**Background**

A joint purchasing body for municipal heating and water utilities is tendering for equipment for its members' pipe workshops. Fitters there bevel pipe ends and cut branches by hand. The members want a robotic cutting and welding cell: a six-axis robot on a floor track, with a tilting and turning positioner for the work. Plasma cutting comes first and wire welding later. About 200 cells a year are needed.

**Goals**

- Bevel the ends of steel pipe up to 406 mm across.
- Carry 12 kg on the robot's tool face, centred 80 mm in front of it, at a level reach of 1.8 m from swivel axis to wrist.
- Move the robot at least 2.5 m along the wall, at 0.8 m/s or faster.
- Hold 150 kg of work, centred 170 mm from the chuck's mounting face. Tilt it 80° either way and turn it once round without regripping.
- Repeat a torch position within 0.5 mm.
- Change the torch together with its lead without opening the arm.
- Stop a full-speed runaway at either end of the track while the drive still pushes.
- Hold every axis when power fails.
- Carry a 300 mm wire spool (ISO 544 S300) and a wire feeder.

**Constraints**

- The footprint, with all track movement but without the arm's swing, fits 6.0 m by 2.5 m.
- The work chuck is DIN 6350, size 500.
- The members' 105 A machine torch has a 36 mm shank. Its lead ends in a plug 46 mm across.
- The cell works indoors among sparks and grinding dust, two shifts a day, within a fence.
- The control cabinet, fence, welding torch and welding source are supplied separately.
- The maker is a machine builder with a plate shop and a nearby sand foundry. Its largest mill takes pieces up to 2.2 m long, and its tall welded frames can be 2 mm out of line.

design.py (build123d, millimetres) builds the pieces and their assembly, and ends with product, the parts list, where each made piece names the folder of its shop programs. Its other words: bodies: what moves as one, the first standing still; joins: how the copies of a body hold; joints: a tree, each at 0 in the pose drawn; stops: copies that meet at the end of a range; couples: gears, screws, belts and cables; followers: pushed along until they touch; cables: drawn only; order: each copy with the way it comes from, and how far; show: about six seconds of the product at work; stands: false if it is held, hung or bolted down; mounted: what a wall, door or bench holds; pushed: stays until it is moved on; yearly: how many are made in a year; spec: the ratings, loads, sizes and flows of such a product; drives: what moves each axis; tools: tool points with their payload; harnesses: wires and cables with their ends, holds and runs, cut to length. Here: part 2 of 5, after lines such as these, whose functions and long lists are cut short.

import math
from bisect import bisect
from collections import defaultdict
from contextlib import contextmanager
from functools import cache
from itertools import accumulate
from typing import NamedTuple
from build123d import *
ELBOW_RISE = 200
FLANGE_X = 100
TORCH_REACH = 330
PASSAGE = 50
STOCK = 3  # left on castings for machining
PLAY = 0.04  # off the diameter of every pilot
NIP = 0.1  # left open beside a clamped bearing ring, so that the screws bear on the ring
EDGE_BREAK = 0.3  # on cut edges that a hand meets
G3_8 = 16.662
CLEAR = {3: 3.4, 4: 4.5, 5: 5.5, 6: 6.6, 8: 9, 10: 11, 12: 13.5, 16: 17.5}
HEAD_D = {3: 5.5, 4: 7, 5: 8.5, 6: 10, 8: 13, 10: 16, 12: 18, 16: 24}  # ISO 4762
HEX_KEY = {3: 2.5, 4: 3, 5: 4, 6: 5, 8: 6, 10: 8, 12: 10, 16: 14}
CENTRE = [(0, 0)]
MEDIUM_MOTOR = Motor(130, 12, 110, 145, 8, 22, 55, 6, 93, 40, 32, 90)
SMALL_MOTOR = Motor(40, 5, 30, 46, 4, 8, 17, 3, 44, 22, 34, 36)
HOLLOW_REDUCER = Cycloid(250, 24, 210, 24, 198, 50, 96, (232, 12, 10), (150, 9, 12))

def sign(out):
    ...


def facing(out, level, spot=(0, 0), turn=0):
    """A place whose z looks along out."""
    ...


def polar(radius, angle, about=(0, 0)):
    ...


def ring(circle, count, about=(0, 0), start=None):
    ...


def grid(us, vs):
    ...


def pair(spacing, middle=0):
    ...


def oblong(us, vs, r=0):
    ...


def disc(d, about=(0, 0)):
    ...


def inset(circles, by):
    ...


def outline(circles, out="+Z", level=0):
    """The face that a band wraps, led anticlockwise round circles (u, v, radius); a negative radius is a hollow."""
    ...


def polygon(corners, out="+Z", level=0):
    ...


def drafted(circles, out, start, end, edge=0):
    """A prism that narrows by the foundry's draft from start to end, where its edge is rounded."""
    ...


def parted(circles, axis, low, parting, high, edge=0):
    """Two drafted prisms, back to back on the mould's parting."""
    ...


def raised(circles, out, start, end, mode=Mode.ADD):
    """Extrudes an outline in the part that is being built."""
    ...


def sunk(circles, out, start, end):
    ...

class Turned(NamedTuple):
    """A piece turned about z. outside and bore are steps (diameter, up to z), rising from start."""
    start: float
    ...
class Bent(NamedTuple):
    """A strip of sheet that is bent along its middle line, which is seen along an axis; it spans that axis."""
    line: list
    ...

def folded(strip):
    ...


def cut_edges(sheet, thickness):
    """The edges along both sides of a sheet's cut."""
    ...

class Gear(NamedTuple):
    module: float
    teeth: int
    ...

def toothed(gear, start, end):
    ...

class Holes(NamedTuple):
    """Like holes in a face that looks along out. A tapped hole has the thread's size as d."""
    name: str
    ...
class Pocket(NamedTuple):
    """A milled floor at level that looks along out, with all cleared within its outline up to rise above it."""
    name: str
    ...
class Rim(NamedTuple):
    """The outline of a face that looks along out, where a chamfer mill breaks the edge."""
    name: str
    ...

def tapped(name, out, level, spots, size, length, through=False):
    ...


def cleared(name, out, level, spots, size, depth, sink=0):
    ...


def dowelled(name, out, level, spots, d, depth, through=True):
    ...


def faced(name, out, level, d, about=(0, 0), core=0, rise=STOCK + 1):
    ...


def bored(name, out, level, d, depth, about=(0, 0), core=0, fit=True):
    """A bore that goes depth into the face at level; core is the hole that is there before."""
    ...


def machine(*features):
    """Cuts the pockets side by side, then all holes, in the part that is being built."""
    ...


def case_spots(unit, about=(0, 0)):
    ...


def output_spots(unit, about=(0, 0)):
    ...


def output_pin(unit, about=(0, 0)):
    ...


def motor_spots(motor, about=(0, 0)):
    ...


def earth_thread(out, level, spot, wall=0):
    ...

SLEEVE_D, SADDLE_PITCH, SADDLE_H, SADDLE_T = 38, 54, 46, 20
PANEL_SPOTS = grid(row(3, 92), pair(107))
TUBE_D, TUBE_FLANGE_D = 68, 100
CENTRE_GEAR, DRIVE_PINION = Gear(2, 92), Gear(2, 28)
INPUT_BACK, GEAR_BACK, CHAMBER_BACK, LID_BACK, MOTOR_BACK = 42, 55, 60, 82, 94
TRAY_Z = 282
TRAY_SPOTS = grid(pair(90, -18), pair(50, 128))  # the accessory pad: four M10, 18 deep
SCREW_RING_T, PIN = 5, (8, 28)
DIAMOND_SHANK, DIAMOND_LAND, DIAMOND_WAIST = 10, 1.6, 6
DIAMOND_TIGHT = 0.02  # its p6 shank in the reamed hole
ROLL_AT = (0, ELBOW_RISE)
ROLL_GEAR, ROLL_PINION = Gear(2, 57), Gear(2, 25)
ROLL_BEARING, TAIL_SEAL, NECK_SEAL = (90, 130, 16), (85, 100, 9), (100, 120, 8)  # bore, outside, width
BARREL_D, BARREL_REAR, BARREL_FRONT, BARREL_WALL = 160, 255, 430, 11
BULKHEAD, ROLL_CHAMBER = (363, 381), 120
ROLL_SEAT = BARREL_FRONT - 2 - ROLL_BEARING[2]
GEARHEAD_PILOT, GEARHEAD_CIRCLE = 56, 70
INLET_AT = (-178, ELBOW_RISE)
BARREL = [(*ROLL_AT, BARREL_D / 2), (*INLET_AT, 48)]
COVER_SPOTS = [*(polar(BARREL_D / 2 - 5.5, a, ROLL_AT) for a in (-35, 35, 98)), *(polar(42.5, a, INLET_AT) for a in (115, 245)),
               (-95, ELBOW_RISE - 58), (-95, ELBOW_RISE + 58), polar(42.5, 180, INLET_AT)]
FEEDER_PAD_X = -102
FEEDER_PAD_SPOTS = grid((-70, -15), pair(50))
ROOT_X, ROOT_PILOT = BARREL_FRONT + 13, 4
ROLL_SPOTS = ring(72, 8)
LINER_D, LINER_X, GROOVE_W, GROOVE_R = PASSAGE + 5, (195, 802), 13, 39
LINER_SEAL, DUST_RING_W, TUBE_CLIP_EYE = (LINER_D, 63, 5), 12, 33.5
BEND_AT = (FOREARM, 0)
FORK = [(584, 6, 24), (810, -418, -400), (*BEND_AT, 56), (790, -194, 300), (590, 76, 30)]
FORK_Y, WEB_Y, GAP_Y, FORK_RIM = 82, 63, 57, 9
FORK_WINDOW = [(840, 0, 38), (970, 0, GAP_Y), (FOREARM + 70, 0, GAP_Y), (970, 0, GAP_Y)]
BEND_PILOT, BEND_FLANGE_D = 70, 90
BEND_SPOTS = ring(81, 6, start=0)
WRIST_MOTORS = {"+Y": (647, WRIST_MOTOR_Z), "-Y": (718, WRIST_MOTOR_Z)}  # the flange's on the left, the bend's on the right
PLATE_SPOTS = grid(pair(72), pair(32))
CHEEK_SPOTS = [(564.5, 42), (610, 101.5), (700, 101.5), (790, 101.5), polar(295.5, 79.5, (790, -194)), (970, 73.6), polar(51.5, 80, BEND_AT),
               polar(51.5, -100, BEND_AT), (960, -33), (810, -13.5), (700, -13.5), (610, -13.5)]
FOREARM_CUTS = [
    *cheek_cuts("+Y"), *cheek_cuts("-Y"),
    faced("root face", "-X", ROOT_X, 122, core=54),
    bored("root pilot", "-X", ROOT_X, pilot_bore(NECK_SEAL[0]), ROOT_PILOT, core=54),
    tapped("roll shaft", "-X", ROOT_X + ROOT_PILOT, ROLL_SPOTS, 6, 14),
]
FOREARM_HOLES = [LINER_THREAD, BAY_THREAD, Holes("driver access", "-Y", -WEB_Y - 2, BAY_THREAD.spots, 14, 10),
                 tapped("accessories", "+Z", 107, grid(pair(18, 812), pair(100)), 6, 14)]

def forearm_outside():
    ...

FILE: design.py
@cache
def forearm_room():
    """The passage through the neck, the motor bay with its windows, and the fork's opening."""
    with BuildPart() as room:
        passage = [(ROOT_X - 50, 0), (ROOT_X - 50, 29), (470, 29), (485, 47), (600, 47), (700, 41), *grid((790, 850), [LINER_SEAL[1] / 2]), (850, 0)]
        revolve(polygon(passage), Axis.X)
        raised(oblong(pair(GROOVE_W + 2), (0, GROOVE_R + 2), 4), "+X", ROOT_X - 10, 490)
        raised(oblong((572, 790), (-6, 98), 18), "+Y", -WEB_Y + 8, WEB_Y - 8)
        for x, z in WRIST_MOTORS.values():
            raised(oblong(pair(50, x), (z - 28, z + 24), 6), "+Y", -WEB_Y - 8, WEB_Y + 8)
        raised(FORK_WINDOW, "+Z", -80, 125)
    return room.part


def make_forearm():
    with BuildPart() as forearm:
        add(forearm_outside())
        add(forearm_room(), mode=Mode.SUBTRACT)
        machine(*FOREARM_CUTS, *FOREARM_HOLES)
    return forearm.part


# ---------------------------------------------------------------- wrist body
WRIST_Y, WRIST_FRONT, WRIST_MOUTH, EAR_GAP = 55, 86, 16, 54
EAR_RIM_R = 7  # the torch lead slides over the ears' inner rims
WRIST_SIDE = [(0, 0, 47), (56, -44, 16), (WRIST_FRONT - 3, -54, 6), (WRIST_FRONT - 3, 54, 6), (56, 44, 16)]
FLANGE_BEARING, EAR_BEARING = (70, 100, 13), (50, 65, 7)
MOUTH_SEAL, FLANGE_SEAL = LINER_SEAL, (75, 90, 7)
CHAMBER_FLOOR, PINION_FLOOR, ACCESS_D = 23, 34, 32
# The output of each strain wave reducer ends in a nose, with six M5 and a dowel's hole in its face. Nothing is pressed onto it: the dowels are
# pressed into ear and pinion and slide into the nose, and the ear's bearing slides on and is bonded with anaerobic retaining compound
BEND_OUTPUT_Y, BEND_OUTPUT_D, NOSE_D = -48, 56, EAR_BEARING[0]
BEND_OUTPUT_SPOTS, NOSE_PIN_SPOT, NOSE_PIN, NOSE_PIN_DEPTH = ring(21, 6), [(0, 20)], (6, 14), 7.5
CAP_SPOTS = grid(pair(84), pair(90))
EAR_SEAT_Y = -40.5
EAR_SEAT = Holes("screw seat", "+Y", -EAR_GAP / 2, CENTRE, 30, -EAR_GAP / 2 - EAR_SEAT_Y, through=False, flat=True)
EAR_BOLTS = cleared("reducer output", "-Y", BEND_OUTPUT_Y, BEND_OUTPUT_SPOTS, 5, EAR_SEAT_Y - BEND_OUTPUT_Y)
EAR_DOWEL = dowelled("dowel", "-Y", BEND_OUTPUT_Y, NOSE_PIN_SPOT, NOSE_PIN[0], NOSE_PIN_DEPTH, through=False)
EAR_PLATE_BOLTS = cleared("reducer output", "+Z", 3, BEND_OUTPUT_SPOTS, 5, 3)
# A flared nylon mouth stands still between the ears, and leads the torch lead past the rim of the turning flange
BELL_D, BELL_H, BELL_R = 100, 12, 11
BELL_NOTCH_D, BELL_NOTCH_X = 28, 12  # a notch in each flat ends the flare where its wall is still 1 thick
BELL_BOLTS = cleared("wrist", "-X", WRIST_MOUTH - BELL_H, [(19, 33), (-19, -33)], 4, BELL_H, sink=8)
BELL_THREADS = tapped("bell mouth", "-X", WRIST_MOUTH, BELL_BOLTS.spots, 4, CHAMBER_FLOOR - WRIST_MOUTH, through=True)
WRIST_CUTS = [
    *(Pocket("side", out, sign(out) * WRIST_Y, oblong((-62, 106), pair(150), 42), STOCK + 1) for out in ("-Y", "+Y")),
    bored("output pilot", "-Y", -WRIST_Y, NOSE_D, WRIST_Y + BEND_OUTPUT_Y),
    EAR_BOLTS, EAR_SEAT, EAR_DOWEL,
    bored("bearing seat", "+Y", WRIST_Y, EAR_BEARING[1], EAR_BEARING[2]),
    bored("pinion chamber", "+Y", WRIST_Y - EAR_BEARING[2], 63.5, WRIST_Y - EAR_BEARING[2] - PINION_FLOOR, fit=False),
    bored("driver access", "+Y", PINION_FLOOR, ACCESS_D, 8),
    Pocket("front face", "+X", WRIST_FRONT - NIP, oblong(pair(144), pair(150), 42), 6),
    bored("bearing seat", "+X", WRIST_FRONT, FLANGE_BEARING[1], FLANGE_BEARING[2], core=82),
    bored("gear chamber", "+X", WRIST_FRONT - FLANGE_BEARING[2], 94, WRIST_FRONT - FLANGE_BEARING[2] - CHAMBER_FLOOR, core=82, fit=False),
    faced("chamber floor", "+X", CHAMBER_FLOOR, 90, core=44),
    bored("seal seat", "+X", CHAMBER_FLOOR, MOUTH_SEAL[1], MOUTH_SEAL[2], core=44),
    bored("mouth", "+X", CHAMBER_FLOOR - MOUTH_SEAL[2], MOUTH_SEAL[0] + 1, 2.6, core=44, fit=False),
    tapped("cap", "+X", WRIST_FRONT, CAP_SPOTS, 4, 10),
]
WRIST_PORTS = [tapped("grease port", out, sign(out) * 60, [(56, 0)], 8, 14, through=True) for out in ("+Z", "-Z")]


@cache
def wrist_outside():
    return parted(WRIST_SIDE, "Y", -WRIST_Y - 2, 0, WRIST_Y + 2, edge=4)


@cache
def wrist_room():
    with BuildPart() as room:
        raised(oblong((-80, WRIST_MOUTH), pair(EAR_GAP + 2 * EAR_RIM_R - 2), 0.5), "+Z", -70, 70)
        add([drafted(WRIST_SIDE, "+Y", 1.5 * y, y, edge=EAR_RIM_R) for y in pair(EAR_GAP)], mode=Mode.SUBTRACT)
        raised(disc(48), "+X", 0, 40)
        raised(disc(88), "+X", CHAMBER_FLOOR + STOCK, WRIST_FRONT + 40)
    return room.part


def make_wrist_body():
    with BuildPart() as wrist:
        add(wrist_outside())
        add(wrist_room(), mode=Mode.SUBTRACT)
        machine(*WRIST_CUTS, *WRIST_PORTS, BELL_THREADS)
    return wrist.part


def make_ear_plate():
    with BuildPart() as plate:
        with BuildSketch():
            Circle(EAR_SEAT.d / 2 - 0.15)
        extrude(amount=EAR_PLATE_BOLTS.depth)
        machine(EAR_PLATE_BOLTS)
    return plate.part


def make_bell_mouth():
    bore, rim, crest = PASSAGE / 2, BELL_D / 2, WRIST_MOUTH - BELL_H + BELL_R
    with BuildPart() as bell:
        revolve(outline([(WRIST_MOUTH, bore, 0), (WRIST_MOUTH, rim, 0), (crest, rim - BELL_R, BELL_R), (crest, bore + BELL_R, BELL_R)]), Axis.X)
        raised(oblong(pair(EAR_GAP - 1), pair(2 * BELL_D)), "+X", 0, CHAMBER_FLOOR, Mode.INTERSECT)
        sunk(disc(BELL_NOTCH_D, (BELL_NOTCH_X - BELL_NOTCH_D / 2, 0)), "+Y", *pair(EAR_GAP))
        machine(BELL_BOLTS)
    return bell.part


# ================================================================ bought drive parts
def key_height(width):
    return min(3, 0.4 * width)


def keyed_shaft(d, width, start, end):
    """A shaft end with its DIN 6885 key."""
    raised(disc(d - PLAY / 2), "+Z", start, end)
    raised(oblong((0, d / 2 + key_height(width)), pair(width - PLAY / 2)), "+Z", start + 3, end - 1)


def keyway_reach(d, width):
    return d / 2 + key_height(width) + 0.3


def keyway(d, width, start, end):
    sunk(oblong((0, keyway_reach(d, width)), pair(width)), "+Z", start, end)


def make_stator(motor):
    half, corner = motor.square / 2, motor.waist / math.sqrt(2) - motor.square / 2
    with BuildPart() as stator:
        raised(oblong(pair(motor.square), pair(motor.square), motor.square / 7), "+Z", -motor.flange, 0)
        raised(disc(motor.pilot - PLAY), "+Z", 0, motor.spigot)
        with BuildSketch(Plane.XY.offset(-motor.stator)) as frame:
            Rectangle(motor.square, motor.square)
            chamfer(frame.vertices(), half - corner)
            if motor.square > 60:
                with PolarLocations(half, 4), GridLocations(0, corner / 2, 1, 4):
                    Rectangle(8, corner / 4, mode=Mode.SUBTRACT)
        extrude(amount=motor.stator - motor.flange)
        sunk(disc(1.25 * motor.shaft + 0.1), "+Z", -motor.stator, motor.spigot)
        sunk(disc(0.45 * motor.square + 1), "+Z", motor.flange - motor.stator - 0.05, -motor.flange + 0.05)
        machine(motor_bolts(motor))
    return stator.part


def motor_bolts(motor):
    return cleared("flange", "-Z", -motor.flange, motor_spots(motor), motor.screw, motor.flange)


def shaft_end(reach):
    return tapped("shaft end", "+Z", reach, CENTRE, 6, 16)


def make_rotor(motor):
    with BuildPart() as rotor:
        raised(disc(1.25 * motor.shaft), "+Z", -motor.stator - motor.brake + 1, motor.spigot + 1)
        raised(disc(0.45 * motor.square), "+Z", motor.flange - motor.stator, -motor.flange)  # magnets
        raised(disc(0.6 * motor.square), "+Z", *pair(motor.brake / 6, -motor.stator - motor.brake / 2))  # brake disc
        raised(disc(motor.shaft / 2), "+Z", -motor.stator - motor.brake - motor.encoder / 2, -motor.stator)
        keyed_shaft(motor.shaft, motor.key, motor.spigot + 1, motor.reach)
        if motor.square > 60:
            machine(shaft_end(motor.reach))
    return rotor.part


def make_brake(motor):
    d, z, mouth = motor.sockets()[0]
    with BuildPart() as brake:
        raised(disc(min(motor.waist, motor.square - 4)), "+Z", -motor.stator - motor.brake, -motor.stator)
        chamfer(brake.edges().sort_by(Axis.Z)[0], motor.brake / 8)
        raised(disc(d, (0, z)), "+X", 0, mouth)
        sunk(disc(1.25 * motor.shaft + 1), "+Z", -motor.stator - motor.brake, -motor.stator)
        sunk(disc(0.6 * motor.square + 2), "+Z", *pair(motor.brake / 6 + 0.4, z))
    return brake.part


def make_encoder(motor):
    (d, z, mouth), front = motor.sockets()[1], -motor.stator - motor.brake
    with BuildPart() as encoder:
        raised(disc(motor.encoder_d), "+Z", front - motor.encoder, front)
        chamfer(encoder.edges().sort_by(Axis.Z)[0], motor.encoder_d / 10)
        raised(disc(d, (0, z)), "+X", 0, mouth)
        sunk(disc(motor.shaft / 2 + 0.5), "+Z", front - motor.encoder / 2 - 1, front)
    return encoder.part


def collared(d, start, end, at, gap=0, mode=Mode.ADD):
    """A part that turns in a bought unit, kept by a collar; with a gap, the room for it."""
    raised(disc(d + 2 * gap), "+Z", start - gap, end + gap, mode)
    raised(disc(d + 4 + 2 * gap), "+Z", at - 1 - gap, at + 1 + gap, mode)


def race(d, start, end, at):
    collared(d, start, end, at, 0.05, Mode.SUBTRACT)


CORD, O_RING_Z = 2, -8
# Grease passes beside the input gear to the carrier's open centre, and on to the port in the arm's hub, whose face is set in liquid gasket.
# On the tilt, which has both ports in its housing, a sealing cap shuts the centre
CARRIER_CENTRE_D, CARRIER_LIP, GREASE_WAY = ACCESS_D, 10, (8, 6)


def case_bolts(unit):
    return cleared("case", "+Z", unit.flange, case_spots(unit), unit.case_screws[2], unit.flange)


def carrier_threads(unit):
    tube = [tapped("tube", "+Z", unit.output, TUBE_BOLTS.spots, 4, 8)] * (unit == HOLLOW_REDUCER)
    return [tapped("output", "+Z", unit.output, output_spots(unit), unit.output_screws[2], 22), *tube]


def make_reducer_case(unit):
    with BuildPart() as case:
        revolve(Turned(-unit.back, [(unit.pilot - PLAY, 0), (unit.d, unit.flange), (unit.pilot - 2, unit.output - 8)]).half(), Axis.Z)
        race(unit.output_d - PLAY, -unit.back, unit.output, 10)
        revolve(outline(oblong((unit.pilot / 2 - 0.8 * CORD, unit.pilot / 2), pair(1.4 * CORD, O_RING_Z)), "-Y"), Axis.Z, mode=Mode.SUBTRACT)
        machine(case_bolts(unit))
    return case.part


def make_reducer_carrier(unit):
    with BuildPart() as carrier:
        collared(unit.output_d - PLAY, 2 - unit.back, unit.output, 10)
        race(unit.bore - PLAY, -unit.back, unit.output - 16, 10)
        if unit == HOLLOW_REDUCER:
            sunk(disc(TUBE_PILOT), "+Z", 0, unit.output)
        else:
            sunk(disc(CARRIER_CENTRE_D), "+Z", 0, unit.output)
            sunk(oblong((0, unit.bore / 2 + GREASE_WAY[1]), pair(GREASE_WAY[0])), "+Z", -unit.back, unit.output - CARRIER_LIP)
            machine(dowelled("dowel", "+Z", unit.output, output_pin(unit), PIN[0], DIAMOND_SHANK + 1, through=False))
        machine(*carrier_threads(unit))
    return carrier.part


def make_input_gear(unit, motor, back):
    """The reducer's input, for a motor whose flange lies so far behind the seat."""
    with BuildPart() as gear:
        collared(unit.bore - PLAY, motor.spigot + 1 - back, unit.output - 16, 10)
        sunk(disc(motor.shaft), "+Z", -back, motor.reach + 2 - back)
        keyway(motor.shaft, motor.key, -back, motor.reach + 2 - back)
    return gear.part


def make_input_sleeve():
    with BuildPart() as sleeve:
        collared(HOLLOW_REDUCER.bore - PLAY, -INPUT_BACK, HOLLOW_REDUCER.output - 16, 10)
        sunk(disc(TUBE_PILOT), "+Z", -INPUT_BACK, HOLLOW_REDUCER.output)
        machine(SLEEVE_THREADS)
    return sleeve.part


def make_o_ring(unit):
    with BuildPart() as o_ring:
        with Locations((0, 0, O_RING_Z)):
            Torus(unit.pilot / 2 - 0.4 * CORD, CORD / 2)
    return o_ring.part


def make_inner_ring(size):
    bore, outside, width = size
    with BuildPart() as inner:
        land, rolling_band = bore + (outside - bore) / 3, outside - (outside - bore) / 4
        revolve(Turned(0, [(land, width / 3), (rolling_band, 2 * width / 3), (land, width)], [(bore, width)]).half(), Axis.Z)
    return inner.part


def make_outer_ring(size):
    bore, outside, width = size
    with BuildPart() as outer:
        revolve(Turned(0, [(outside, width)], [(outside - (outside - bore) / 2.5, width)]).half(), Axis.Z)
        sunk(disc(outside - (outside - bore) / 4 + 0.1), "+Z", width / 3 - 0.05, 2 * width / 3 + 0.05)
    return outer.part


def make_lip_seal(size):
    """DIN 3760, its lip toward z = 0."""
    inner, outer, width = size[0] / 2, size[1] / 2, size[2]
    with BuildPart() as seal:
        revolve(polygon([(outer, 0), (outer, width), (inner + 0.6, width), (inner - 0.15, width / 4), (inner + 1, width / 4),
                         (inner + 1.5, 0.7 * width), (outer - 1.2, 0.7 * width), (outer - 1.2, 0)], "-Y"), Axis.Z)
    return seal.part


def make_screw(name):
    """Socket screws: cap (ISO 4762), button head (ISO 7380) and set screw (ISO 4026)."""
    standard, size = name.split(" M")
    d, length = map(int, size.split("x"))
    rim = {4: 3.8, 6: 5.25, 10: 8.75}.get(d, d)
    head = {"ISO4762": [(HEAD_D[d] / 2, 0), (HEAD_D[d] / 2, 0.9 * d), (HEAD_D[d] / 2 - 0.09 * d, d)],
            "ISO7380": [(rim, 0), (rim, 0.08 * d), (0.88 * rim, 0.24 * d), (0.4 * rim, 0.55 * d)], "ISO4026": []}[standard]
    top, key = head[-1][1] if head else 0, {"ISO4762": HEX_KEY[d], "ISO7380": 0.6 * d, "ISO4026": d / 2}[standard]
    with BuildPart() as screw:
        revolve(polygon([(0, -length), (d / 2 - 0.5, -length), (d / 2, 0.5 - length), (d / 2, 0), *head, (0, top)], "-Y"), Axis.Z)
        with BuildSketch(Plane.XY.offset(top)):
            RegularPolygon(key / 2, 6, major_radius=False)
        extrude(amount=-0.55 * (top or d), mode=Mode.SUBTRACT)
    return screw.part


def make_washer(d, screw):
    with BuildPart() as washer:
        raised(disc(d), "+Z", 0, WASHER_T)
        sunk(disc(CLEAR[screw]), "+Z", 0, WASHER_T)
    return washer.part


WASHER_T = 3

# ================================================================ swivel and table gearing
TUBE_PILOT, TUBE_BORE = 72, 61
CENTRE_BLANK = Turned(-GEAR_BACK, [(CENTRE_GEAR.tip_d, 3 - INPUT_BACK)], [(TUBE_PILOT, -INPUT_BACK), (HOLLOW_REDUCER.bore, 3 - INPUT_BACK)])
CENTRE_BOLTS = cleared("input sleeve", "-Z", -GEAR_BACK, ring(85, 6), 5, GEAR_BACK - INPUT_BACK, sink=5)
SLEEVE_THREADS = tapped("centre gear", "-Z", -INPUT_BACK, CENTRE_BOLTS.spots, 5, 10)
PINION_BLANK = Turned(0, [(40, 30), (DRIVE_PINION.tip_d, 49)], [(MEDIUM_MOTOR.shaft, 49)])
CABLE_TUBE = Turned(8 - LID_BACK, [(TUBE_D, HOLLOW_REDUCER.output - 8), (TUBE_PILOT - PLAY, HOLLOW_REDUCER.output),
                                   (TUBE_FLANGE_D, HOLLOW_REDUCER.output + 6)], [(TUBE_BORE, HOLLOW_REDUCER.output + 6)], cones=(2, 0))
TUBE_BOLTS = cleared("carrier", "+Z", CABLE_TUBE.end, ring(88, 4), 4, 6)


def make_centre_gear():
    with BuildPart() as gear:
        revolve(CENTRE_BLANK.half(), Axis.Z)
        toothed(CENTRE_GEAR, CENTRE_BLANK.start, CENTRE_BLANK.end)
        machine(CENTRE_BOLTS)
    return gear.part


def make_drive_pinion():
    with BuildPart() as pinion:
        revolve(PINION_BLANK.half(), Axis.Z)
        toothed(DRIVE_PINION, 0, PINION_BLANK.end)
        keyway(MEDIUM_MOTOR.shaft, MEDIUM_MOTOR.key, 0, PINION_BLANK.end)
    return pinion.part


def make_cable_tube():
    with BuildPart() as tube:
        revolve(CABLE_TUBE.half(), Axis.Z)
        machine(TUBE_BOLTS)
    return tube.part


# ================================================================ roll axis
# The roll gear is split. In mesh, twelve springs of 124 N turn its halves against each other with 71 N m, so that each half lies on its own
# flank of the pinion; the allowed load, brought to full speed in 0.2 s, asks 53. While the pinion goes in, a pointed screw in the side grease
# port holds the halves in line.
ROLL_LENGTH, ROLL_BORE = ROOT_X + ROOT_PILOT - ROLL_SEAT, LINER_D + 0.2
SPLIT_Z, ROLL_HUB_D, ROLL_HUB_END, ROLL_COLLAR = -17, 84, -6, (98, -9)
ROLL_SHAFT = Turned(ROLL_COLLAR[1], [(ROLL_COLLAR[0], 0), (ROLL_BEARING[0], ROLL_LENGTH - 3 * NIP)],
                    [(ROLL_HUB_D, ROLL_HUB_END), (ROLL_BORE, ROLL_LENGTH - 3 * NIP)])
ROLL_SHAFT_HOLES = cleared("forearm", "+Z", ROLL_SHAFT.end, ROLL_SPOTS, 6, ROLL_SHAFT.end - ROLL_HUB_END)
# The forearm bears on the seal's sleeve, not on the shaft, and so clamps the bearing's inner ring.
SEAL_SLEEVE = Turned(ROLL_BEARING[2], [(NECK_SEAL[0] - PLAY, ROLL_LENGTH)], [(ROLL_BEARING[0] + PLAY / 2, ROLL_LENGTH)], cones=(2, 0))
ROLL_GEAR_BLANK = Turned(-44, [(TAIL_SEAL[0] - PLAY, -27), (ROLL_GEAR.tip_d, SPLIT_Z), (ROLL_HUB_D - PLAY, ROLL_HUB_END)],
                         [(ROLL_BORE, ROLL_HUB_END)], cones=(2, 0))
ROLL_BOLTS = cleared("forearm", "-Z", ROLL_GEAR_BLANK.start, ROLL_SPOTS, 6, ROLL_HUB_END - ROLL_GEAR_BLANK.start)
COUNTER_BLANK = Turned(SPLIT_Z, [(ROLL_GEAR.tip_d, ROLL_COLLAR[1] - NIP)], [(ROLL_HUB_D, ROLL_COLLAR[1] - NIP)])
SPRING_D, SPRING_WIRE, SPRING_COILS, SPRING_FREE, SPRING_FITTED = 7, 1.4, 6, 17, 13.5
SPRING_PLACES = [Rot(0, 0, angle) * Pos(48, 0, SPLIT_Z) for angle in range(0, 360, 30)]
ROLL_PINION_BLANK = Turned(-3, [(14 - PLAY, 0), (ROLL_PINION.tip_d, 20)])
ROLL_PINION_BOLTS = cleared("gearhead", "+Z", ROLL_PINION_BLANK.end, ring(28, 6), 4, ROLL_PINION_BLANK.end, sink=7)
RETAINER = Turned(-2, [(ROLL_BEARING[1] - PLAY, NIP), (BARREL_D - 3, 11)], [(ROLL_CHAMBER, 0), (115, 11 - NECK_SEAL[2]), (NECK_SEAL[1], 11)])
RETAINER_BOLTS = cleared("housing", "+Z", RETAINER.end, ring(144, 8), 5, RETAINER.end, sink=5.5)
GEARHEAD_BACK, GEARHEAD_FACE = 50, 21
GEARHEAD_BOLTS = cleared("housing", "-Z", -8, ring(GEARHEAD_CIRCLE, 4), 5, 8)
GEARHEAD_THREADS = tapped("pinion", "+Z", GEARHEAD_FACE, ROLL_PINION_BOLTS.spots, 4, 9)


def wire_groove(blank):
    sunk(oblong((0, GROOVE_R), pair(GROOVE_W)), "+Z", blank.start, blank.end)

def spring_pockets(out):
    """Each half of the gear has one end of every spring seated in the corners of a pocket, and leaves the other end free."""
    width, corner, depth = 8, 2.1, SPRING_D / 2 + 0.1
    seat = SPRING_FITTED / 2 + corner - math.sqrt(corner ** 2 - (corner - (width - SPRING_D) / 2) ** 2)
    shape = oblong(pair(width), sorted(sign(out) * y for y in (-seat, SPRING_FREE + 1 - seat)), corner)
    return [Pocket("spring pocket", out, SPLIT_Z - sign(out) * depth, [(*tuple((place * Pos(u, v)).position)[:2], r) for u, v, r in shape], depth)
            for place in SPRING_PLACES]


def make_roll_shaft():
    with BuildPart() as shaft:
        revolve(ROLL_SHAFT.half(), Axis.Z)
        wire_groove(ROLL_SHAFT)
        machine(ROLL_SHAFT_HOLES)
    return shaft.part


def make_seal_sleeve():
    with BuildPart() as sleeve:
        revolve(SEAL_SLEEVE.half(), Axis.Z)
    return sleeve.part


def make_roll_gear():
    with BuildPart() as gear:
        revolve(ROLL_GEAR_BLANK.half(), Axis.Z)
        toothed(ROLL_GEAR, ROLL_GEAR_BLANK.start, 0)
        wire_groove(ROLL_GEAR_BLANK)
        machine(ROLL_BOLTS, *spring_pockets("+Z"))
    return gear.part


def make_counter_gear():
    with BuildPart() as gear:
        revolve(COUNTER_BLANK.half(), Axis.Z)
        toothed(ROLL_GEAR, COUNTER_BLANK.start, COUNTER_BLANK.end)
        machine(*spring_pockets("-Z"))
    return gear.part


def make_sleeve(d, bore, length):
    with BuildPart() as sleeve:
        with BuildSketch():
            Circle(d / 2)
            Circle(bore / 2, mode=Mode.SUBTRACT)
        extrude(amount=length)
    return sleeve.part


def make_gear_spring():
    return make_sleeve(SPRING_D, SPRING_D - 2 * SPRING_WIRE, SPRING_FITTED)


def make_passage_tube():
    return make_sleeve(LINER_D, PASSAGE, LINER_X[1] - LINER_X[0])


def make_tube_clip():
    """Closes round the passage tube and the wrist's wires."""
    eyes = [disc(LINER_D), disc(WRIST_LEADS_D, (TUBE_CLIP_EYE, 0))]
    with BuildPart() as clip:
        raised(inset([*eyes[0], *eyes[1]], -2.5), "+Z", *pair(10))
        for eye in eyes:
            sunk(eye, "+Z", *pair(10))
    return clip.part


def make_roll_pinion():
    with BuildPart() as pinion:
        revolve(ROLL_PINION_BLANK.half(), Axis.Z)
        toothed(ROLL_PINION, 0, ROLL_PINION_BLANK.end)
        machine(ROLL_PINION_BOLTS)
    return pinion.part


def make_roll_retainer():
    with BuildPart() as retainer:
        revolve(RETAINER.half(), Axis.Z)
        machine(RETAINER_BOLTS)
    return retainer.part


def motor_threads(motor, back):
    return tapped("motor", "-Z", -back, motor_spots(motor), motor.screw, 2 * motor.screw)


def motor_socket(motor, back):
    """The back of a gearhead: pilot, threads, and the room for its coupling."""
    sunk(disc(motor.pilot), "+Z", -back, motor.spigot + 1 - back)
    race(2 * motor.shaft, -back, motor.reach + 10 - back, motor.reach - back)
    machine(motor_threads(motor, back))


def make_coupling(motor):
    """A gearhead's input, in the motor's frame."""
    with BuildPart() as coupling:
        collared(2 * motor.shaft, motor.spigot + 1, motor.reach + 9, motor.reach)
        raised(disc(motor.shaft), "+Z", motor.reach + 9, motor.reach + 18)  # sun gear
        sunk(disc(motor.shaft), "+Z", 0, motor.reach + 1)
        keyway(motor.shaft, motor.key, 0, motor.reach + 1)
    return coupling.part


def planet_carrier(motor, back, d, end, at):
    collared(d, motor.reach + 10 - back, end, at)
    sunk(disc(motor.shaft + 0.1), "+Z", -back, motor.reach + 19 - back)


def make_roll_gearhead_case():
    with BuildPart() as case:
        raised(disc(GEARHEAD_PILOT - PLAY), "+Z", -GEARHEAD_BACK, 16)
        raised(oblong(pair(60), pair(60), 6), "+Z", GEARHEAD_BOLTS.level, 0)
        race(40, SMALL_MOTOR.reach + 10 - GEARHEAD_BACK, GEARHEAD_FACE, 5)
        motor_socket(SMALL_MOTOR, GEARHEAD_BACK)
        machine(GEARHEAD_BOLTS)
    return case.part


def make_roll_gearhead_output():
    with BuildPart() as output:
        planet_carrier(SMALL_MOTOR, GEARHEAD_BACK, 40, GEARHEAD_FACE, 5)
        sunk(disc(14), "+Z", GEARHEAD_FACE - 4, GEARHEAD_FACE)
        machine(GEARHEAD_THREADS)
    return output.part


# ================================================================ wrist drives
class Pulley(NamedTuple):
    teeth: int
    bore: float
    key: float

    @property
    def radius(self):
        return self.teeth * BELT_PITCH / 2 / math.pi - 0.57

    def thread(self):
        return tapped("set screw", "-X", -self.radius, [(0, sum(BELT_Z) / 2)], 4, self.radius - self.bore / 2 + 1, through=True)


PLATE_T = 4
PLATE_THREADS = tapped("motor", "+Z", PLATE_T, ring(SMALL_MOTOR.circle, 2, start=135), 4, PLATE_T, through=True)
# Bend and flange are driven alike: a belt at the motor's speed, pulled with 25 N (85 at the peak), and a strain wave reducer in the cheek.
BELT_PITCH, BELT_Z, BELT_T, PULLEY_Z = 5, (7.75, 16.75), 1.8, (6.5, 18)  # HTD 5M, 9 wide; heights over the cheek's web
SMALL_PULLEY = Pulley(24, SMALL_MOTOR.shaft, SMALL_MOTOR.key)
BEND_BOLTS = cleared("cheek", "+Z", PLATE_T, BEND_SPOTS, 4, PLATE_T)
BEND_FACE, NOSE_BORE = -WEB_Y - BEND_OUTPUT_Y, (12, 4)
BEND_THREADS = tapped("ear", "-Z", BEND_FACE, BEND_OUTPUT_SPOTS, 5, 10.5)._replace(depth=11.5)
NOSE_DOWEL = dowelled("dowel", "-Z", BEND_FACE, NOSE_PIN_SPOT, NOSE_PIN[0] + PLAY, NOSE_PIN_DEPTH, through=False)
BEVEL_MODULE, BEVEL_PINION, BEVEL_RING, BEVEL_FACE = 1.5, 40, 60, 8
BEVEL_PLAY = 0.02  # of the lapped pair: 1.5 minutes of arc at the flange
# The pinion's shim and the ring's spacer are made MESH_RANGE too thick, and ground to what each wrist measures. That sets each gear to its
# mounting distance within so much either way; the ring stays clear of the flange's step, so that the spacer always clamps the bearing.
MESH_RANGE, SHIM_T = 0.4, 0.8
PINION_WEB = (41, -BEND_OUTPUT_Y - SHIM_T)
PINION_HOLES = [cleared("reducer output", "-Z", PINION_WEB[0], BEND_OUTPUT_SPOTS, 5, PINION_WEB[1] - PINION_WEB[0]),
                dowelled("dowel", "+Z", PINION_WEB[1], NOSE_PIN_SPOT, NOSE_PIN[0], BEVEL_FACE + 1)]
RING_WEB = (32, 38)
FLANGE_STEP = RING_WEB[1] + MESH_RANGE + 2 * NIP
RING_BOLTS = cleared("flange", "-Z", RING_WEB[0], ring(62.5, 8), 3, RING_WEB[1] - RING_WEB[0])
FLANGE_NOSE = 62
TOOL_FLANGE = Turned(WRIST_MOUTH + 1, [(MOUTH_SEAL[0] - PLAY, FLANGE_STEP), (FLANGE_BEARING[0], WRIST_FRONT), (FLANGE_SEAL[0], FLANGE_X - 3),
                                       (FLANGE_NOSE - PLAY, FLANGE_X)], [(PASSAGE, FLANGE_X)], cones=(1.5, 0))
TOOL_SPOTS, TOOL_PIN = ring(56, 8, start=0), [polar(28, 22.5)]
TOOL_FLANGE_CUTS = [tapped("tool", "+Z", FLANGE_X, TOOL_SPOTS, 4, 8), Holes("pin", "+Z", FLANGE_X, TOOL_PIN, 4, 6.5, through=False, reamed=True),
                    tapped("bevel ring", "-Z", FLANGE_STEP, RING_BOLTS.spots, 3, 7)]
MESH_SPACER = Turned(RING_WEB[1] - MESH_RANGE, [(78, WRIST_FRONT - FLANGE_BEARING[2])], [(FLANGE_BEARING[0] + 0.3, WRIST_FRONT - FLANGE_BEARING[2])])
CAP_T = 10
CAP_CUTS = [bored("seal seat", "+Z", CAP_T, FLANGE_SEAL[1], FLANGE_SEAL[2], core=84), cleared("wrist", "+Z", CAP_T, CAP_SPOTS, 4, CAP_T, sink=5)]
CHEEK_T = 6


def make_motor_plate():
    with BuildPart() as plate:
        with BuildSketch():
            RectangleRounded(88, 52, 6)
            Circle(SMALL_MOTOR.pilot / 2 + 0.2, mode=Mode.SUBTRACT)
            with Locations(*PLATE_SPOTS):
                SlotOverall(8, CLEAR[4], mode=Mode.SUBTRACT)  # to tension the belt
        extrude(amount=PLATE_T)
        machine(PLATE_THREADS)
    return plate.part


def make_pulley(size):
    with BuildPart() as pulley:
        with BuildSketch(Plane.XY.offset(PULLEY_Z[0])):
            Circle(size.radius)
            with PolarLocations(size.radius - 0.6, size.teeth):
                Circle(1.55, mode=Mode.SUBTRACT)
        extrude(amount=PULLEY_Z[1] - PULLEY_Z[0])
        for z in (PULLEY_Z[0], PULLEY_Z[1] - 1):
            raised(disc(2 * size.radius + 6), "+Z", z, z + 1)
        sunk(disc(size.bore), "+Z", 0, PULLEY_Z[1])
        keyway(size.bore, size.key, 0, PULLEY_Z[1])
        machine(size.thread())
    return pulley.part


def make_belt(out):
    wheels = [(*about, SMALL_PULLEY.radius) for about in (WRIST_MOTORS[out], BEND_AT)]
    span = [sign(out) * (WEB_Y + z) for z in BELT_Z]
    with BuildPart() as belt:
        raised(inset(wheels, -BELT_T), out, *span)
        sunk(wheels, out, *span)
    return belt.part


def make_circular_spline():
    with BuildPart() as case:
        revolve(Turned(GAP_Y - WEB_Y, [(BEND_PILOT - PLAY, 0), (BEND_FLANGE_D, PLATE_T), (64, 5.5)]).half(), Axis.Z)
        race(BEND_OUTPUT_D - PLAY, BEND_FACE, 3, -3)
        race(12, 0, 6, 4)
        machine(BEND_BOLTS)
    return case.part


def make_flexspline():
    with BuildPart() as output:
        collared(BEND_OUTPUT_D - PLAY, WRIST_Y - WEB_Y + 0.5, 3, -3)
        revolve(Turned(BEND_FACE, [(NOSE_D - PLAY, -3)]).half(), Axis.Z)
        sunk(disc(51), "+Z", -1.5, 3)
        sunk(disc(NOSE_BORE[0]), "+Z", BEND_FACE, BEND_FACE + NOSE_BORE[1])
        machine(BEND_THREADS, NOSE_DOWEL)
    return output.part


def make_wave_generator():
    with BuildPart() as generator:
        raised(disc(50), "+Z", -1, 2.5)
        collared(12, 0, PULLEY_Z[0], 4)
        keyed_shaft(SMALL_MOTOR.shaft, SMALL_MOTOR.key, PULLEY_Z[0], SMALL_MOTOR.reach)
    return generator.part


def bevel_wheel(teeth, mate, back, web, bore):
    """A straight bevel gear whose cone's apex is the origin; its web lies from z = web to back."""
    cone, radius = math.atan2(teeth, mate), BEVEL_MODULE * teeth / 2
    toe, spur = 1 - BEVEL_FACE * math.sin(cone) / radius, Gear(BEVEL_MODULE, teeth / math.cos(cone), BEVEL_PLAY / 2)
    heel = lambda height: (radius + height * math.cos(cone), BEVEL_MODULE * mate / 2 - height * math.sin(cone))
    tip, under = heel(BEVEL_MODULE), heel(-2.1 * BEVEL_MODULE)
    revolve(polygon([tip, under, (under[0], back), (bore / 2, back), (bore / 2, web), (under[0] * toe - 1, web),
                     (under[0] * toe, under[1] * toe), (tip[0] * toe, tip[1] * toe)], "-Y"), Axis.Z)
    flank = []
    for height in (BEVEL_MODULE * f for f in (-1.25, -0.6, 0, 0.6, 1.2)):
        r = spur.radius + height
        flank.append((heel(height), r * math.radians(180 / spur.teeth - spur.half_tooth(r))))
    corners = [Vector(x, side * y, z) for side in (1, -1) for (x, z), y in flank[::side]]
    near, far = ([corner * f for corner in corners] for f in (toe - 0.02, 1.02))
    sides = [(near[k - 1], near[k], far[k], far[k - 1]) for k in range(len(corners))]
    gap = Solid(Shell([Face(Wire.make_polygon(side)) for side in (near, far, *sides)]))
    add([gap.rotate(Axis.Z, 360 * (k + 0.5) / teeth) for k in range(teeth)], mode=Mode.SUBTRACT)


def make_bevel_pinion():
    web, back = PINION_WEB
    with BuildPart() as pinion:
        bevel_wheel(BEVEL_PINION, BEVEL_RING, back, web, 0)
        revolve(Turned(web + 1, [(NOSE_BORE[0] - PLAY / 4, back + NOSE_BORE[1])]).half(), Axis.Z)
        machine(*PINION_HOLES)
    return pinion.part


def make_pinion_shim():
    with BuildPart() as shim:
        with BuildSketch():
            Circle(NOSE_D / 2 + 1.5)  # its rim keeps the ear's bearing on the nose
            for spots, d in ((CENTRE, NOSE_BORE[0] + 0.5), (BEND_OUTPUT_SPOTS, CLEAR[5]), (NOSE_PIN_SPOT, CLEAR[NOSE_PIN[0]])):
                with Locations(*spots):
                    Circle(d / 2, mode=Mode.SUBTRACT)
        extrude(amount=SHIM_T)
    return shim.part


def make_bevel_ring():
    with BuildPart() as gear:
        bevel_wheel(BEVEL_RING, BEVEL_PINION, RING_WEB[1], RING_WEB[0], MOUTH_SEAL[0])
        machine(RING_BOLTS)
    return gear.part


def make_tool_flange():
    with BuildPart() as flange:
        revolve(TOOL_FLANGE.half(), Axis.Z)
        machine(*TOOL_FLANGE_CUTS)
    return flange.part


def make_mesh_spacer():
    with BuildPart() as spacer:
        revolve(MESH_SPACER.half(), Axis.Z)
        split(bisect_by=Plane.XY.offset(RING_WEB[1]))
    return spacer.part


def cap_blank():
    return outline(oblong(pair(2 * WRIST_Y), pair(118), 8)) - outline(disc(86))


def make_wrist_cap():
    with BuildPart() as cap:
        extrude(cap_blank(), amount=CAP_T, dir=(0, 0, 1))
        machine(*CAP_CUTS)
    return cap.part


SEALING_CAP_H = 5


def make_sealing_cap(d):
    with BuildPart() as cap:
        raised(disc(d), "+Z", -SEALING_CAP_H, 0)
        sunk(disc(d - 4), "+Z", -3.5, 0)
    return cap.part


def cheek_bolts(out):
    return cleared("forearm", out, sign(out) * (FORK_Y + CHEEK_T), CHEEK_SPOTS, 4, CHEEK_T, sink=3)


def cheek_rim(out):
    return Rim("outline", out, sign(out) * (FORK_Y + CHEEK_T), inset(FORK, -1))


def cheek_cover(out):
    """The left and the right cover are each other's mirror image, but for the lead guide's thread in the left one."""
    rim = cheek_rim(out)
    with BuildPart() as cover:
        raised(rim.circles, out, sign(out) * FORK_Y, rim.level)
        chamfer(rim.edges(cover), EDGE_BREAK)
        machine(cheek_bolts(out), *[GUIDE_THREAD] * (out == GUIDE_THREAD.out))
    return cover.part


def make_left_cheek_cover():
    return cheek_cover("+Y")


def make_right_cheek_cover():
    return cheek_cover("-Y")


# ================================================================ torch
MOUNT_D, TORCH_D, LEAD_D = 84, 36, 17.5
PLUG_WAY = 48  # every bore from the flange to the holder passes the M40 plug of the torch's lead, 46 across
INSULATOR = Turned(-2.5, [(MOUNT_D, 3), (71.9, 6)], [(FLANGE_NOSE + 0.1, 0), (PLUG_WAY, 6)])
INSULATOR_HOLES = [cleared("flange", "+Z", INSULATOR.end, TOOL_SPOTS, 4, INSULATOR.end), Holes("pin", "+Z", INSULATOR.end, TOOL_PIN, 4.2, INSULATOR.end)]
TORCH_MOUNT = Turned(3.3, [(MOUNT_D, 96)], [(72, INSULATOR.end), (PLUG_WAY, 14), (66, 96)])
MOUNT_FLOOR, BUSH_D = TORCH_MOUNT.bore[1][1], 5.5
INSULATING_RING_HOLES = Holes("insulating bushes", "+Z", MOUNT_FLOOR + 2, TOOL_SPOTS, BUSH_D, 2)
MOUNT_BOLTS = cleared("flange", "+Z", INSULATING_RING_HOLES.level + WASHER_T, TOOL_SPOTS, 4, WASHER_T)
# The holder is a split clamp: two screws draw its like halves round the torch. It comes off the mount with the torch and its lead
TORCH_HOLDER = Turned(92, [(65.8, TORCH_MOUNT.end), (MOUNT_D, 124)], [(TORCH_D - PLAY, 124)])
HOLDER_SPOTS, HOLDER_GAP, CLAMP_SPOTS = grid(pair(66), pair(32)), 1, grid(pair(52), [110])
HOLDER_BOLTS = cleared("mount", "+Z", TORCH_HOLDER.end, [(x, y) for x, y in HOLDER_SPOTS if x < 0], 4, 28, sink=5)
CLAMP_SEAT_X = -15
HOLDER_CUTS = [HOLDER_BOLTS, Holes("screw seat", "-X", -MOUNT_D / 2, CLAMP_SPOTS[:1], 11, MOUNT_D / 2 + CLAMP_SEAT_X, through=False, flat=True),
               cleared("clamp", "+X", -HOLDER_GAP / 2, CLAMP_SPOTS[:1], 6, -CLAMP_SEAT_X), tapped("clamp", "+X", -HOLDER_GAP / 2, CLAMP_SPOTS[1:], 6, 16),
               Pocket("joint face", "+X", -HOLDER_GAP / 2, oblong(pair(MOUNT_D + 24), (TORCH_HOLDER.start - 12, TORCH_HOLDER.end + 12), 11), MOUNT_D / 2 + 1)]
MOUNT_CUTS = [Holes("insulating bushes", "-Z", INSULATOR.end, TOOL_SPOTS, BUSH_D, 8), tapped("holder", "+Z", TORCH_MOUNT.end, HOLDER_SPOTS, 4, 9)]
TORCH_BACK, TORCH_RING, TORCH_CAP = 60, (165, 197), 312
GUIDE_THREAD = tapped("lead guide", "+Y", FORK_Y + CHEEK_T, [(830, 84)], 6, CHEEK_T, through=True)
CLIP_REACH, GUIDE_EYE = 38, 50


def make_insulating_disc():
    with BuildPart() as insulator:
        revolve(INSULATOR.half(), Axis.Z)
        machine(*INSULATOR_HOLES)
    return insulator.part


def make_insulating_ring():
    with BuildPart() as insulator:
        with BuildSketch(Plane.XY.offset(MOUNT_FLOOR)):
            Circle(32.75)
            Circle(PLUG_WAY / 2, mode=Mode.SUBTRACT)
        extrude(amount=INSULATING_RING_HOLES.depth)
        machine(INSULATING_RING_HOLES)
    return insulator.part


def make_pressure_ring():
    with BuildPart() as plate:
        with BuildSketch(Plane.XY.offset(INSULATING_RING_HOLES.level)):
            Circle(32)
            Circle(PLUG_WAY / 2, mode=Mode.SUBTRACT)
        extrude(amount=WASHER_T)
        machine(MOUNT_BOLTS)
    return plate.part


def make_torch_mount():
    with BuildPart() as mount:
        revolve(TORCH_MOUNT.half(), Axis.Z)
        machine(*MOUNT_CUTS)
    return mount.part


def make_torch_holder():
    with BuildPart() as holder:
        revolve(TORCH_HOLDER.half(), Axis.Z)
        machine(*HOLDER_CUTS)
    return holder.part


def make_dowel(d, length):
    with BuildPart() as dowel:
        raised(disc(d), "+Z", 0, length)
        chamfer(dowel.edges().filter_by(GeomType.CIRCLE), d / 10)
    return dowel.part


def make_diamond_pin():
    """A round shank to press in, and a head that bears on two lands, toward +y and -y."""
    (d, length), land, waist = PIN, DIAMOND_LAND / 2, DIAMOND_WAIST / 2
    relief = [(land, -d / 2), (d, -d / 2), (d, d / 2), (land, d / 2), (waist, 0)]
    with BuildPart() as pin:
        revolve(Turned(0, [(d + DIAMOND_TIGHT, DIAMOND_SHANK), (d - PLAY, length)]).half(), Axis.Z)
        for side in (1, -1):
            extrude(polygon([(side * x, y) for x, y in relief], "+Z", DIAMOND_SHANK), amount=length, dir=(0, 0, 1), mode=Mode.SUBTRACT)
    return pin.part


def make_torch_body():
    with BuildPart() as torch:
        revolve(Turned(TORCH_BACK, [(TORCH_D - PLAY, TORCH_RING[0]), (30, TORCH_RING[1]), (35, 262), (31, 280), (22, TORCH_CAP)]).half(), Axis.Z)
    return torch.part


def make_torch_ring():
    with BuildPart() as collar:
        revolve(Turned(TORCH_RING[0], [(38, TORCH_RING[1])], [(30, TORCH_RING[1])]).half(), Axis.Z)
    return collar.part


def make_torch_nozzle():
    with BuildPart() as nozzle:
        revolve(polygon([(1, TORCH_CAP), (10, TORCH_CAP), (10, TORCH_CAP + 6), (4, TORCH_REACH), (1, TORCH_REACH)], "-Y"), Axis.Z)
    return nozzle.part


def make_lead_clip():
    """A P-clip; its screw is at the origin and the lead runs along x."""
    eye = (CLIP_REACH, LEAD_D / 2 + 2)
    with BuildPart() as clip:
        raised(oblong(pair(16), (-8, CLIP_REACH)), "+Z", 0, 2)
        raised(disc(LEAD_D + 3, eye), "+X", -8, 8)
        sunk(disc(LEAD_D, eye), "+X", -8, 8)
        sunk(disc(CLEAR[6]), "+Z", 0, 2)
    return clip.part


def make_lead_guide():
    """A smooth ring on a foot like the clip's. The lead slides and turns in it, and its plug passes."""
    with BuildPart() as guide:
        raised(oblong(pair(16), (-8, CLIP_REACH)), "+Z", 0, 4)
        with Locations(facing("+X", 0, (CLIP_REACH, GUIDE_EYE / 2 + 8))):
            Torus(GUIDE_EYE / 2 + 5, 5)
        sunk(disc(CLEAR[6]), "+Z", 0, 4)
    return guide.part


# ================================================================ covers, panel and harness fittings
HOOD_BACK, HOOD_WALL, HOOD_FLANGE, HOOD_INSIDE = 205, 5, 4, 15
INLET_LENGTH, TRUNK_D, BUNDLE_D, MOTOR_LEADS_D, WRIST_LEADS_D, SERVICE_D = 14, 23, 18.5, 8.5, 10, 25.5
HOOD_COLLARS = [(LINER_SEAL[1] + 11, LINER_SEAL[1] - 5, ROLL_AT, 8), (SLEEVE_D + 12, SLEEVE_D + 1, INLET_AT, INLET_LENGTH)]  # outside, cored, place, length
# The inlet is slotted out to the rim, so that the cover goes on sideways over the laid harness; a filler closes the slot
SLOT_W, SLOT_END = 20, INLET_AT[0] - BARREL[1][2]
HOOD_SLOT = Pocket("inlet slot", "-Y", INLET_AT[0] - 14, oblong((HOOD_BACK - INLET_LENGTH - 12, BARREL_REAR + 12), pair(SLOT_W + 0.2, ELBOW_RISE), 9), 35)
FILLER_BOLT = cleared("housing", "-X", BARREL_REAR - HOOD_FLANGE, COVER_SPOTS[-1:], 4, HOOD_FLANGE)
HOOD_SEAT = bored("seal seat", "+X", HOOD_BACK + 6, LINER_SEAL[1], 15, ROLL_AT, 52)
HOOD_FACE = Pocket("flange", "+X", BARREL_REAR, inset(BARREL, -8), STOCK + 4)
HOOD_BOLTS = cleared("housing", "-X", BARREL_REAR - HOOD_FLANGE, COVER_SPOTS[:-1], 4, HOOD_FLANGE)
HOOD_PORTS = [tapped("user socket", "-X", HOOD_BACK, [(-130, ELBOW_RISE + 10)], 20, 6, through=True),
              tapped("air port", "-X", HOOD_BACK, [(-46, ELBOW_RISE - 30)], G3_8, 6, through=True)]
PANEL_T = 5
PANEL_BOLTS = cleared("base", "+Z", PANEL_T, PANEL_SPOTS, 5, PANEL_T)
MAIN_SOCKET_AT, MAIN_SOCKET = (26, 20), (107, 34)  # heavy-duty size 24 B
MAIN_SOCKET_BOLTS = cleared("panel", "+Z", 4, grid(pair(130), pair(32)), 4, 4)
LEAD_HOLE, LEAD_HOLE_AT = 30, (36, -30)
BOARD_AT, BOARD, BOARD_T, STANDOFF = (-48, -20), (64, 40), 1.6, 8
BOARD_SPOTS = grid(pair(BOARD[0] - 8), pair(BOARD[1] - 8))
BRACKET_AT, TIE_BRACKET_PITCH = (0, -36), 14
PANEL_THREADS = [tapped("main socket", "+Z", PANEL_T, [(MAIN_SOCKET_AT[0] + u, MAIN_SOCKET_AT[1] + v) for u, v in MAIN_SOCKET_BOLTS.spots], 4,
                        PANEL_T, through=True),
                 tapped("user socket", "+Z", PANEL_T, [(-62, 24)], 20, PANEL_T, through=True),
                 tapped("air port", "+Z", PANEL_T, [(70, -28)], G3_8, PANEL_T, through=True),
                 tapped("board", "+Z", PANEL_T, [(BOARD_AT[0] + u, BOARD_AT[1] + v) for u, v in BOARD_SPOTS], 3, PANEL_T, through=True),
                 tapped("tie bracket", "+Z", PANEL_T, grid(pair(TIE_BRACKET_PITCH), [BRACKET_AT[1]]), 4, PANEL_T, through=True),
                 earth_thread("+Z", PANEL_T, (55, -9), PANEL_T)]
TIE_BRACKET = Bent([(-44, -1), (-20, -1), (-20, -150)], 2, 2, "+X", pair(26))
TIE_BRACKET_BOLTS = cleared("panel", "-Z", -2, PANEL_THREADS[4].spots, 4, 2)
TIE_PLATE_T = 3
TIE_PLATE_BOLTS = cleared("ledge", "+Z", TIE_PLATE_T, grid(pair(SADDLE_PITCH), [0]), 6, TIE_PLATE_T)
SADDLE_BOLTS = cleared("screws", "+Z", 22, grid(pair(SADDLE_PITCH), [0]), 6, 22)


@cache
def hood_outside():
    with BuildPart() as hood:
        add(drafted(BARREL, "+X", BARREL_REAR + STOCK, BARREL_REAR - HOOD_FLANGE))
        add(drafted(inset(BARREL, HOOD_INSIDE - HOOD_WALL), "+X", BARREL_REAR + STOCK, HOOD_BACK, edge=11))
        for d, _, about, length in HOOD_COLLARS:
            add(drafted(disc(d, about), "+X", HOOD_BACK + 2, HOOD_BACK - length))
    return hood.part


@cache
def hood_room():
    with BuildPart() as room:
        add(drafted(inset(BARREL, HOOD_INSIDE), "+X", BARREL_REAR + STOCK, HOOD_BACK + 6, edge=7))
        for _, d, about, length in HOOD_COLLARS:
            add(drafted(disc(d, about), "+X", HOOD_BACK + 6, HOOD_BACK - length - 15))
    return room.part


def make_elbow_cover():
    with BuildPart() as cover:
        add(hood_outside())
        add(hood_room(), mode=Mode.SUBTRACT)
        machine(HOOD_FACE, HOOD_SEAT, HOOD_SLOT, HOOD_BOLTS, *HOOD_PORTS)
    return cover.part


def make_inlet_filler():
    """It follows the cover's section, and presses on the inlet's grommet."""
    mouth, grommet, wall = HOOD_BACK - INLET_LENGTH, INLET_AT[0] - SLEEVE_D / 2 + 2, SLOT_END + HOOD_INSIDE - HOOD_WALL
    with BuildPart() as filler:
        raised([(mouth, grommet, 0), (mouth, grommet - 8, 0), (HOOD_BACK - 1, grommet - 9, -1), (HOOD_BACK + 11, wall + 11, 11),
                (FILLER_BOLT.level, wall, 0), (FILLER_BOLT.level, SLOT_END, 0), (BARREL_REAR, SLOT_END, 0), (BARREL_REAR, wall + 8, 0),
                (HOOD_BACK + 10, grommet, 0)], "+Z", *pair(SLOT_W, ELBOW_RISE))
        machine(FILLER_BOLT)
    return filler.part


def make_grommet(hole, bore, length):
    with BuildPart() as grommet:
        revolve(Turned(-length, [(hole, 0), (hole + 8, 3)], [(bore, 3)]).half(), Axis.Z)
    return grommet.part


def make_tube_cap():
    """A smooth ring on top of the swivel's tube, in which harness and torch lead turn freely."""
    with BuildPart() as cap:
        # Its bristles, which keep sparks out, are not drawn
        revolve(Turned(-7, [(TUBE_D + 6.5, 0), (TUBE_D + 14, 3)]).half(), Axis.Z)
        sunk(disc(TUBE_BORE - 4), "+Z", -7, 3)
        fillet(cap.edges().filter_by(GeomType.CIRCLE).sort_by(SortBy.RADIUS)[:2], 4)
    return cap.part


def make_connector_plate():
    with BuildPart() as plate:
        with BuildSketch():
            RectangleRounded(204, 123, 6)
            with Locations(MAIN_SOCKET_AT):
                RectangleRounded(MAIN_SOCKET[0] + 1, MAIN_SOCKET[1] + 1, 3, mode=Mode.SUBTRACT)
            with Locations(LEAD_HOLE_AT):
                Circle(LEAD_HOLE / 2, mode=Mode.SUBTRACT)
        extrude(amount=PANEL_T)
        machine(PANEL_BOLTS, *PANEL_THREADS)
    return plate.part


MAIN_SOCKET_BACK, MAIN_SOCKET_H = -14, 29


def make_main_socket():
    with BuildPart() as socket:
        raised(oblong(pair(140), pair(43), 4), "+Z", 0, 4)
        raised(oblong(pair(120), pair(43), 4), "+Z", 0, MAIN_SOCKET_H)
        raised(oblong(*map(pair, MAIN_SOCKET), 4), "+Z", MAIN_SOCKET_BACK, 0)
        sunk(oblong(pair(111), pair(36), 3), "+Z", MAIN_SOCKET_H - 12, MAIN_SOCKET_H)
        raised(oblong(pair(99), pair(32), 2), "+Z", 0, MAIN_SOCKET_H)  # contact insert
        machine(MAIN_SOCKET_BOLTS)
    return socket.part


def make_panel_fitting(thread, barrel, length):
    """A round socket or an air coupling, screwed into a wall."""
    with BuildPart() as fitting:
        with BuildSketch():
            RegularPolygon(barrel / 2 + 1.5, 6, major_radius=False)
        extrude(amount=5)
        raised(disc(barrel), "+Z", 5, length)
        raised(disc(thread), "+Z", -FITTING_BACK, 0)
        sunk(disc(4), "+Z", -FITTING_BACK, length - 2)
    return fitting.part


FITTING_BACK, USER_SOCKET, AIR_COUPLING = 10, (20, 23, 24), (G3_8, 18, 20)


def make_battery_board():
    with BuildPart() as board:
        with BuildSketch():
            Rectangle(*BOARD)
            with Locations(*BOARD_SPOTS):
                Circle(1.6, mode=Mode.SUBTRACT)
            with Locations((-23.25, 6), (23.25, -6)):  # the pegs of a Keystone 2460 cell holder
                Circle(1.32, mode=Mode.SUBTRACT)
        extrude(amount=BOARD_T)
    return board.part


def make_standoff():
    with BuildPart() as standoff:
        with BuildSketch():
            RegularPolygon(2.75, 6, major_radius=False)
        extrude(amount=STANDOFF)
        raised(disc(3), "+Z", -PANEL_T, 0)
        sunk(disc(3), "+Z", STANDOFF - 6, STANDOFF)
    return standoff.part


def make_tie_bracket():
    with BuildPart() as bracket:
        folded(TIE_BRACKET)
        machine(TIE_BRACKET_BOLTS)
    return bracket.part


def make_tie_plate():
    with BuildPart() as plate:
        raised([(-30, -4, 6), (30, -4, 6), (30, 4, 6), (18, 16, -6), (8, 86, 4), (-8, 86, 4), (-18, 16, -6), (-30, 4, 6)], "+Z", 0, TIE_PLATE_T)
        machine(TIE_PLATE_BOLTS)
    return plate.part


def saddle_eye(d):
    return SADDLE_PITCH / 2 + 9 + d / 2, d / 2 + 3


def make_saddle(d):
    """Clamps the harness. Its second eye, d across, opens at a slit that the screw beside it draws shut."""
    r, foot, ear, eye = SLEEVE_D / 2, SADDLE_PITCH / 2 + 8, SADDLE_BOLTS.level, saddle_eye(d)
    arch = outline([(r, 0, 0), (foot, 0, 0), (foot - 2, ear - 2, 2), (r + 2.5, ear, 0), (0, SADDLE_H - r - 2.5, r + 2.5), (-r - 2.5, ear, 0),
                    (2 - foot, ear - 2, 2), (-foot, 0, 0), (-r, 0, 0), (0, r, -r)], "+Y", -SADDLE_T / 2)
    with BuildPart() as saddle:
        extrude(arch, amount=SADDLE_T, dir=(0, 1, 0))
        raised(oblong((foot - 3, sum(eye)), (0, 2 * eye[1]), 4), "+Y", *pair(SADDLE_T))
        sunk(disc(d, eye), "+Y", *pair(SADDLE_T))
        sunk(oblong((0, eye[0]), pair(0.4, eye[1])), "+Y", *pair(SADDLE_T))
        machine(SADDLE_BOLTS)
    return saddle.part


TIE_MOUNT_H = 10
TIE_MOUNT_BOLT = cleared("screw", "+Z", TIE_MOUNT_H, CENTRE, 6, TIE_MOUNT_H, sink=7)


def make_tie_mount():
    with BuildPart() as mount:
        raised(oblong(pair(24), pair(16), 2), "+Z", 0, TIE_MOUNT_H)
        sunk(oblong(pair(8), (6.5, 8.5)), "+Y", -8, 8)
        machine(TIE_MOUNT_BOLT)
    return mount.part


# ================================================================ wire supply
FEEDER_T = 8
FEEDER_Y, FEEDER_Z, FEEDER_DEPTH = (70, 205), (-50, 48), 95
POST_AT, COUPLING_D, COUPLING_HALF = (245, 90), 40, 22  # the torch lead's coupling
FEEDER_BRACKET_CUTS = [cleared("elbow", "-X", FEEDER_PAD_X - FEEDER_T, FEEDER_PAD_SPOTS, 8, FEEDER_T),
                       tapped("feeder", "-X", FEEDER_PAD_X - FEEDER_T, grid((FEEDER_Y[0] - 10, FEEDER_Y[1] + 10), pair(60)), 6, FEEDER_T, through=True),
                       tapped("lead coupling", "-X", FEEDER_PAD_X - FEEDER_T, ring(60, 4, POST_AT), 4, FEEDER_T, through=True)]
COUPLING_BOLTS = cleared("bracket", "+Z", 4, ring(60, 4), 4, 4)
FEEDER_BOLTS = cleared("bracket", "-X", FEEDER_PAD_X - FEEDER_T - 5, FEEDER_BRACKET_CUTS[1].spots, 6, 5)


def feeder_bracket_blank():
    rim, back = [(-78, -34, 10), (245, -34, 10), (*POST_AT, 37), (205, 50, -6), (-78, 34, 10)], FEEDER_PAD_X - FEEDER_T
    return outline(rim, "+X", back) - outline(disc(COUPLING_D + 0.5, POST_AT), "+X", back)


def make_feeder_bracket():
    with BuildPart() as bracket:
        extrude(feeder_bracket_blank(), amount=FEEDER_T, dir=(1, 0, 0))
        chamfer(cut_edges(bracket, FEEDER_T), EDGE_BREAK)
        machine(*FEEDER_BRACKET_CUTS)
    return bracket.part


def make_lead_coupling():
    with BuildPart() as coupling:
        revolve(Turned(-COUPLING_HALF, [(COUPLING_D, COUPLING_HALF)]).half(), Axis.Z)
        raised(oblong(pair(54), pair(54), 6), "+Z", 0, COUPLING_BOLTS.level)
        machine(COUPLING_BOLTS)
    return coupling.part

def make_wire_feeder():
    front = FEEDER_PAD_X - FEEDER_T
    with BuildPart() as feeder:
        raised(oblong((FEEDER_Y[0] - 18, FEEDER_Y[1] + 18), pair(80), 6), "+X", front - 5, front)  # insulating foot
        raised(oblong(FEEDER_Y, FEEDER_Z, 8), "+X", front - FEEDER_DEPTH, front - 5)
        raised(disc(18, FEEDER_INLET[:2]), "+Z", 0, FEEDER_INLET[2])
        machine(FEEDER_BOLTS)
    return feeder.part


FEEDER_INLET = (-160, 88, 72)
TRAY_T, TRAY_CORNER, TRAY_R, TRAY_SLANT = 15, (10, 278), 100, 26
TRAY_TOP = TRAY_Z + TRAY_T
RIM_T, RIM_Z, RIM_FRONT, RIM_REAR = 3, (272, 314), 290, -200
SPOOL_AT, SPOOL_Y, SPOOL_CASE_D, SPOOL_CASE_H, SPOOL_CASE_WALL = (-130, 466), 178, 330, 71, 2.5
SPOOL_POST_T = 8
POST_BEND = (SPOOL_Y - SPOOL_POST_T / 2, TRAY_TOP + SPOOL_POST_T / 2)
SPOOL_POST = Bent([(112, POST_BEND[1]), POST_BEND, (POST_BEND[0], SPOOL_AT[1] + 40)], SPOOL_POST_T, 10, "+X", pair(96, SPOOL_AT[0]))
SPOOL_POST_HOLES = [cleared("tray", "+Z", TRAY_TOP + SPOOL_POST_T, grid(pair(60, SPOOL_AT[0]), [130]), 10, SPOOL_POST_T),
                    cleared("hub", "-Y", SPOOL_Y - SPOOL_POST_T, [SPOOL_AT], 12, SPOOL_POST_T)]
TRAY_HOLES = [cleared("head", "+Z", TRAY_TOP, TRAY_SPOTS, 10, TRAY_T), tapped("post", "+Z", TRAY_TOP, SPOOL_POST_HOLES[0].spots, 10, TRAY_T, through=True)]
RIM_MIDDLE = TRAY_R + RIM_T / 2
RIM = Bent([polar(RIM_FRONT, TRAY_SLANT - 90, polar(RIM_MIDDLE, TRAY_SLANT, TRAY_CORNER)),
            polar(RIM_MIDDLE / math.cos(math.radians(45 - TRAY_SLANT / 2)), 45 + TRAY_SLANT / 2, TRAY_CORNER),
            (RIM_REAR, TRAY_CORNER[1] + RIM_MIDDLE)], RIM_T, TRAY_R, "+Z", RIM_Z)
RIM_SCREWS = [25 + 68 * k for k in range(9)]  # along the rim from its front end
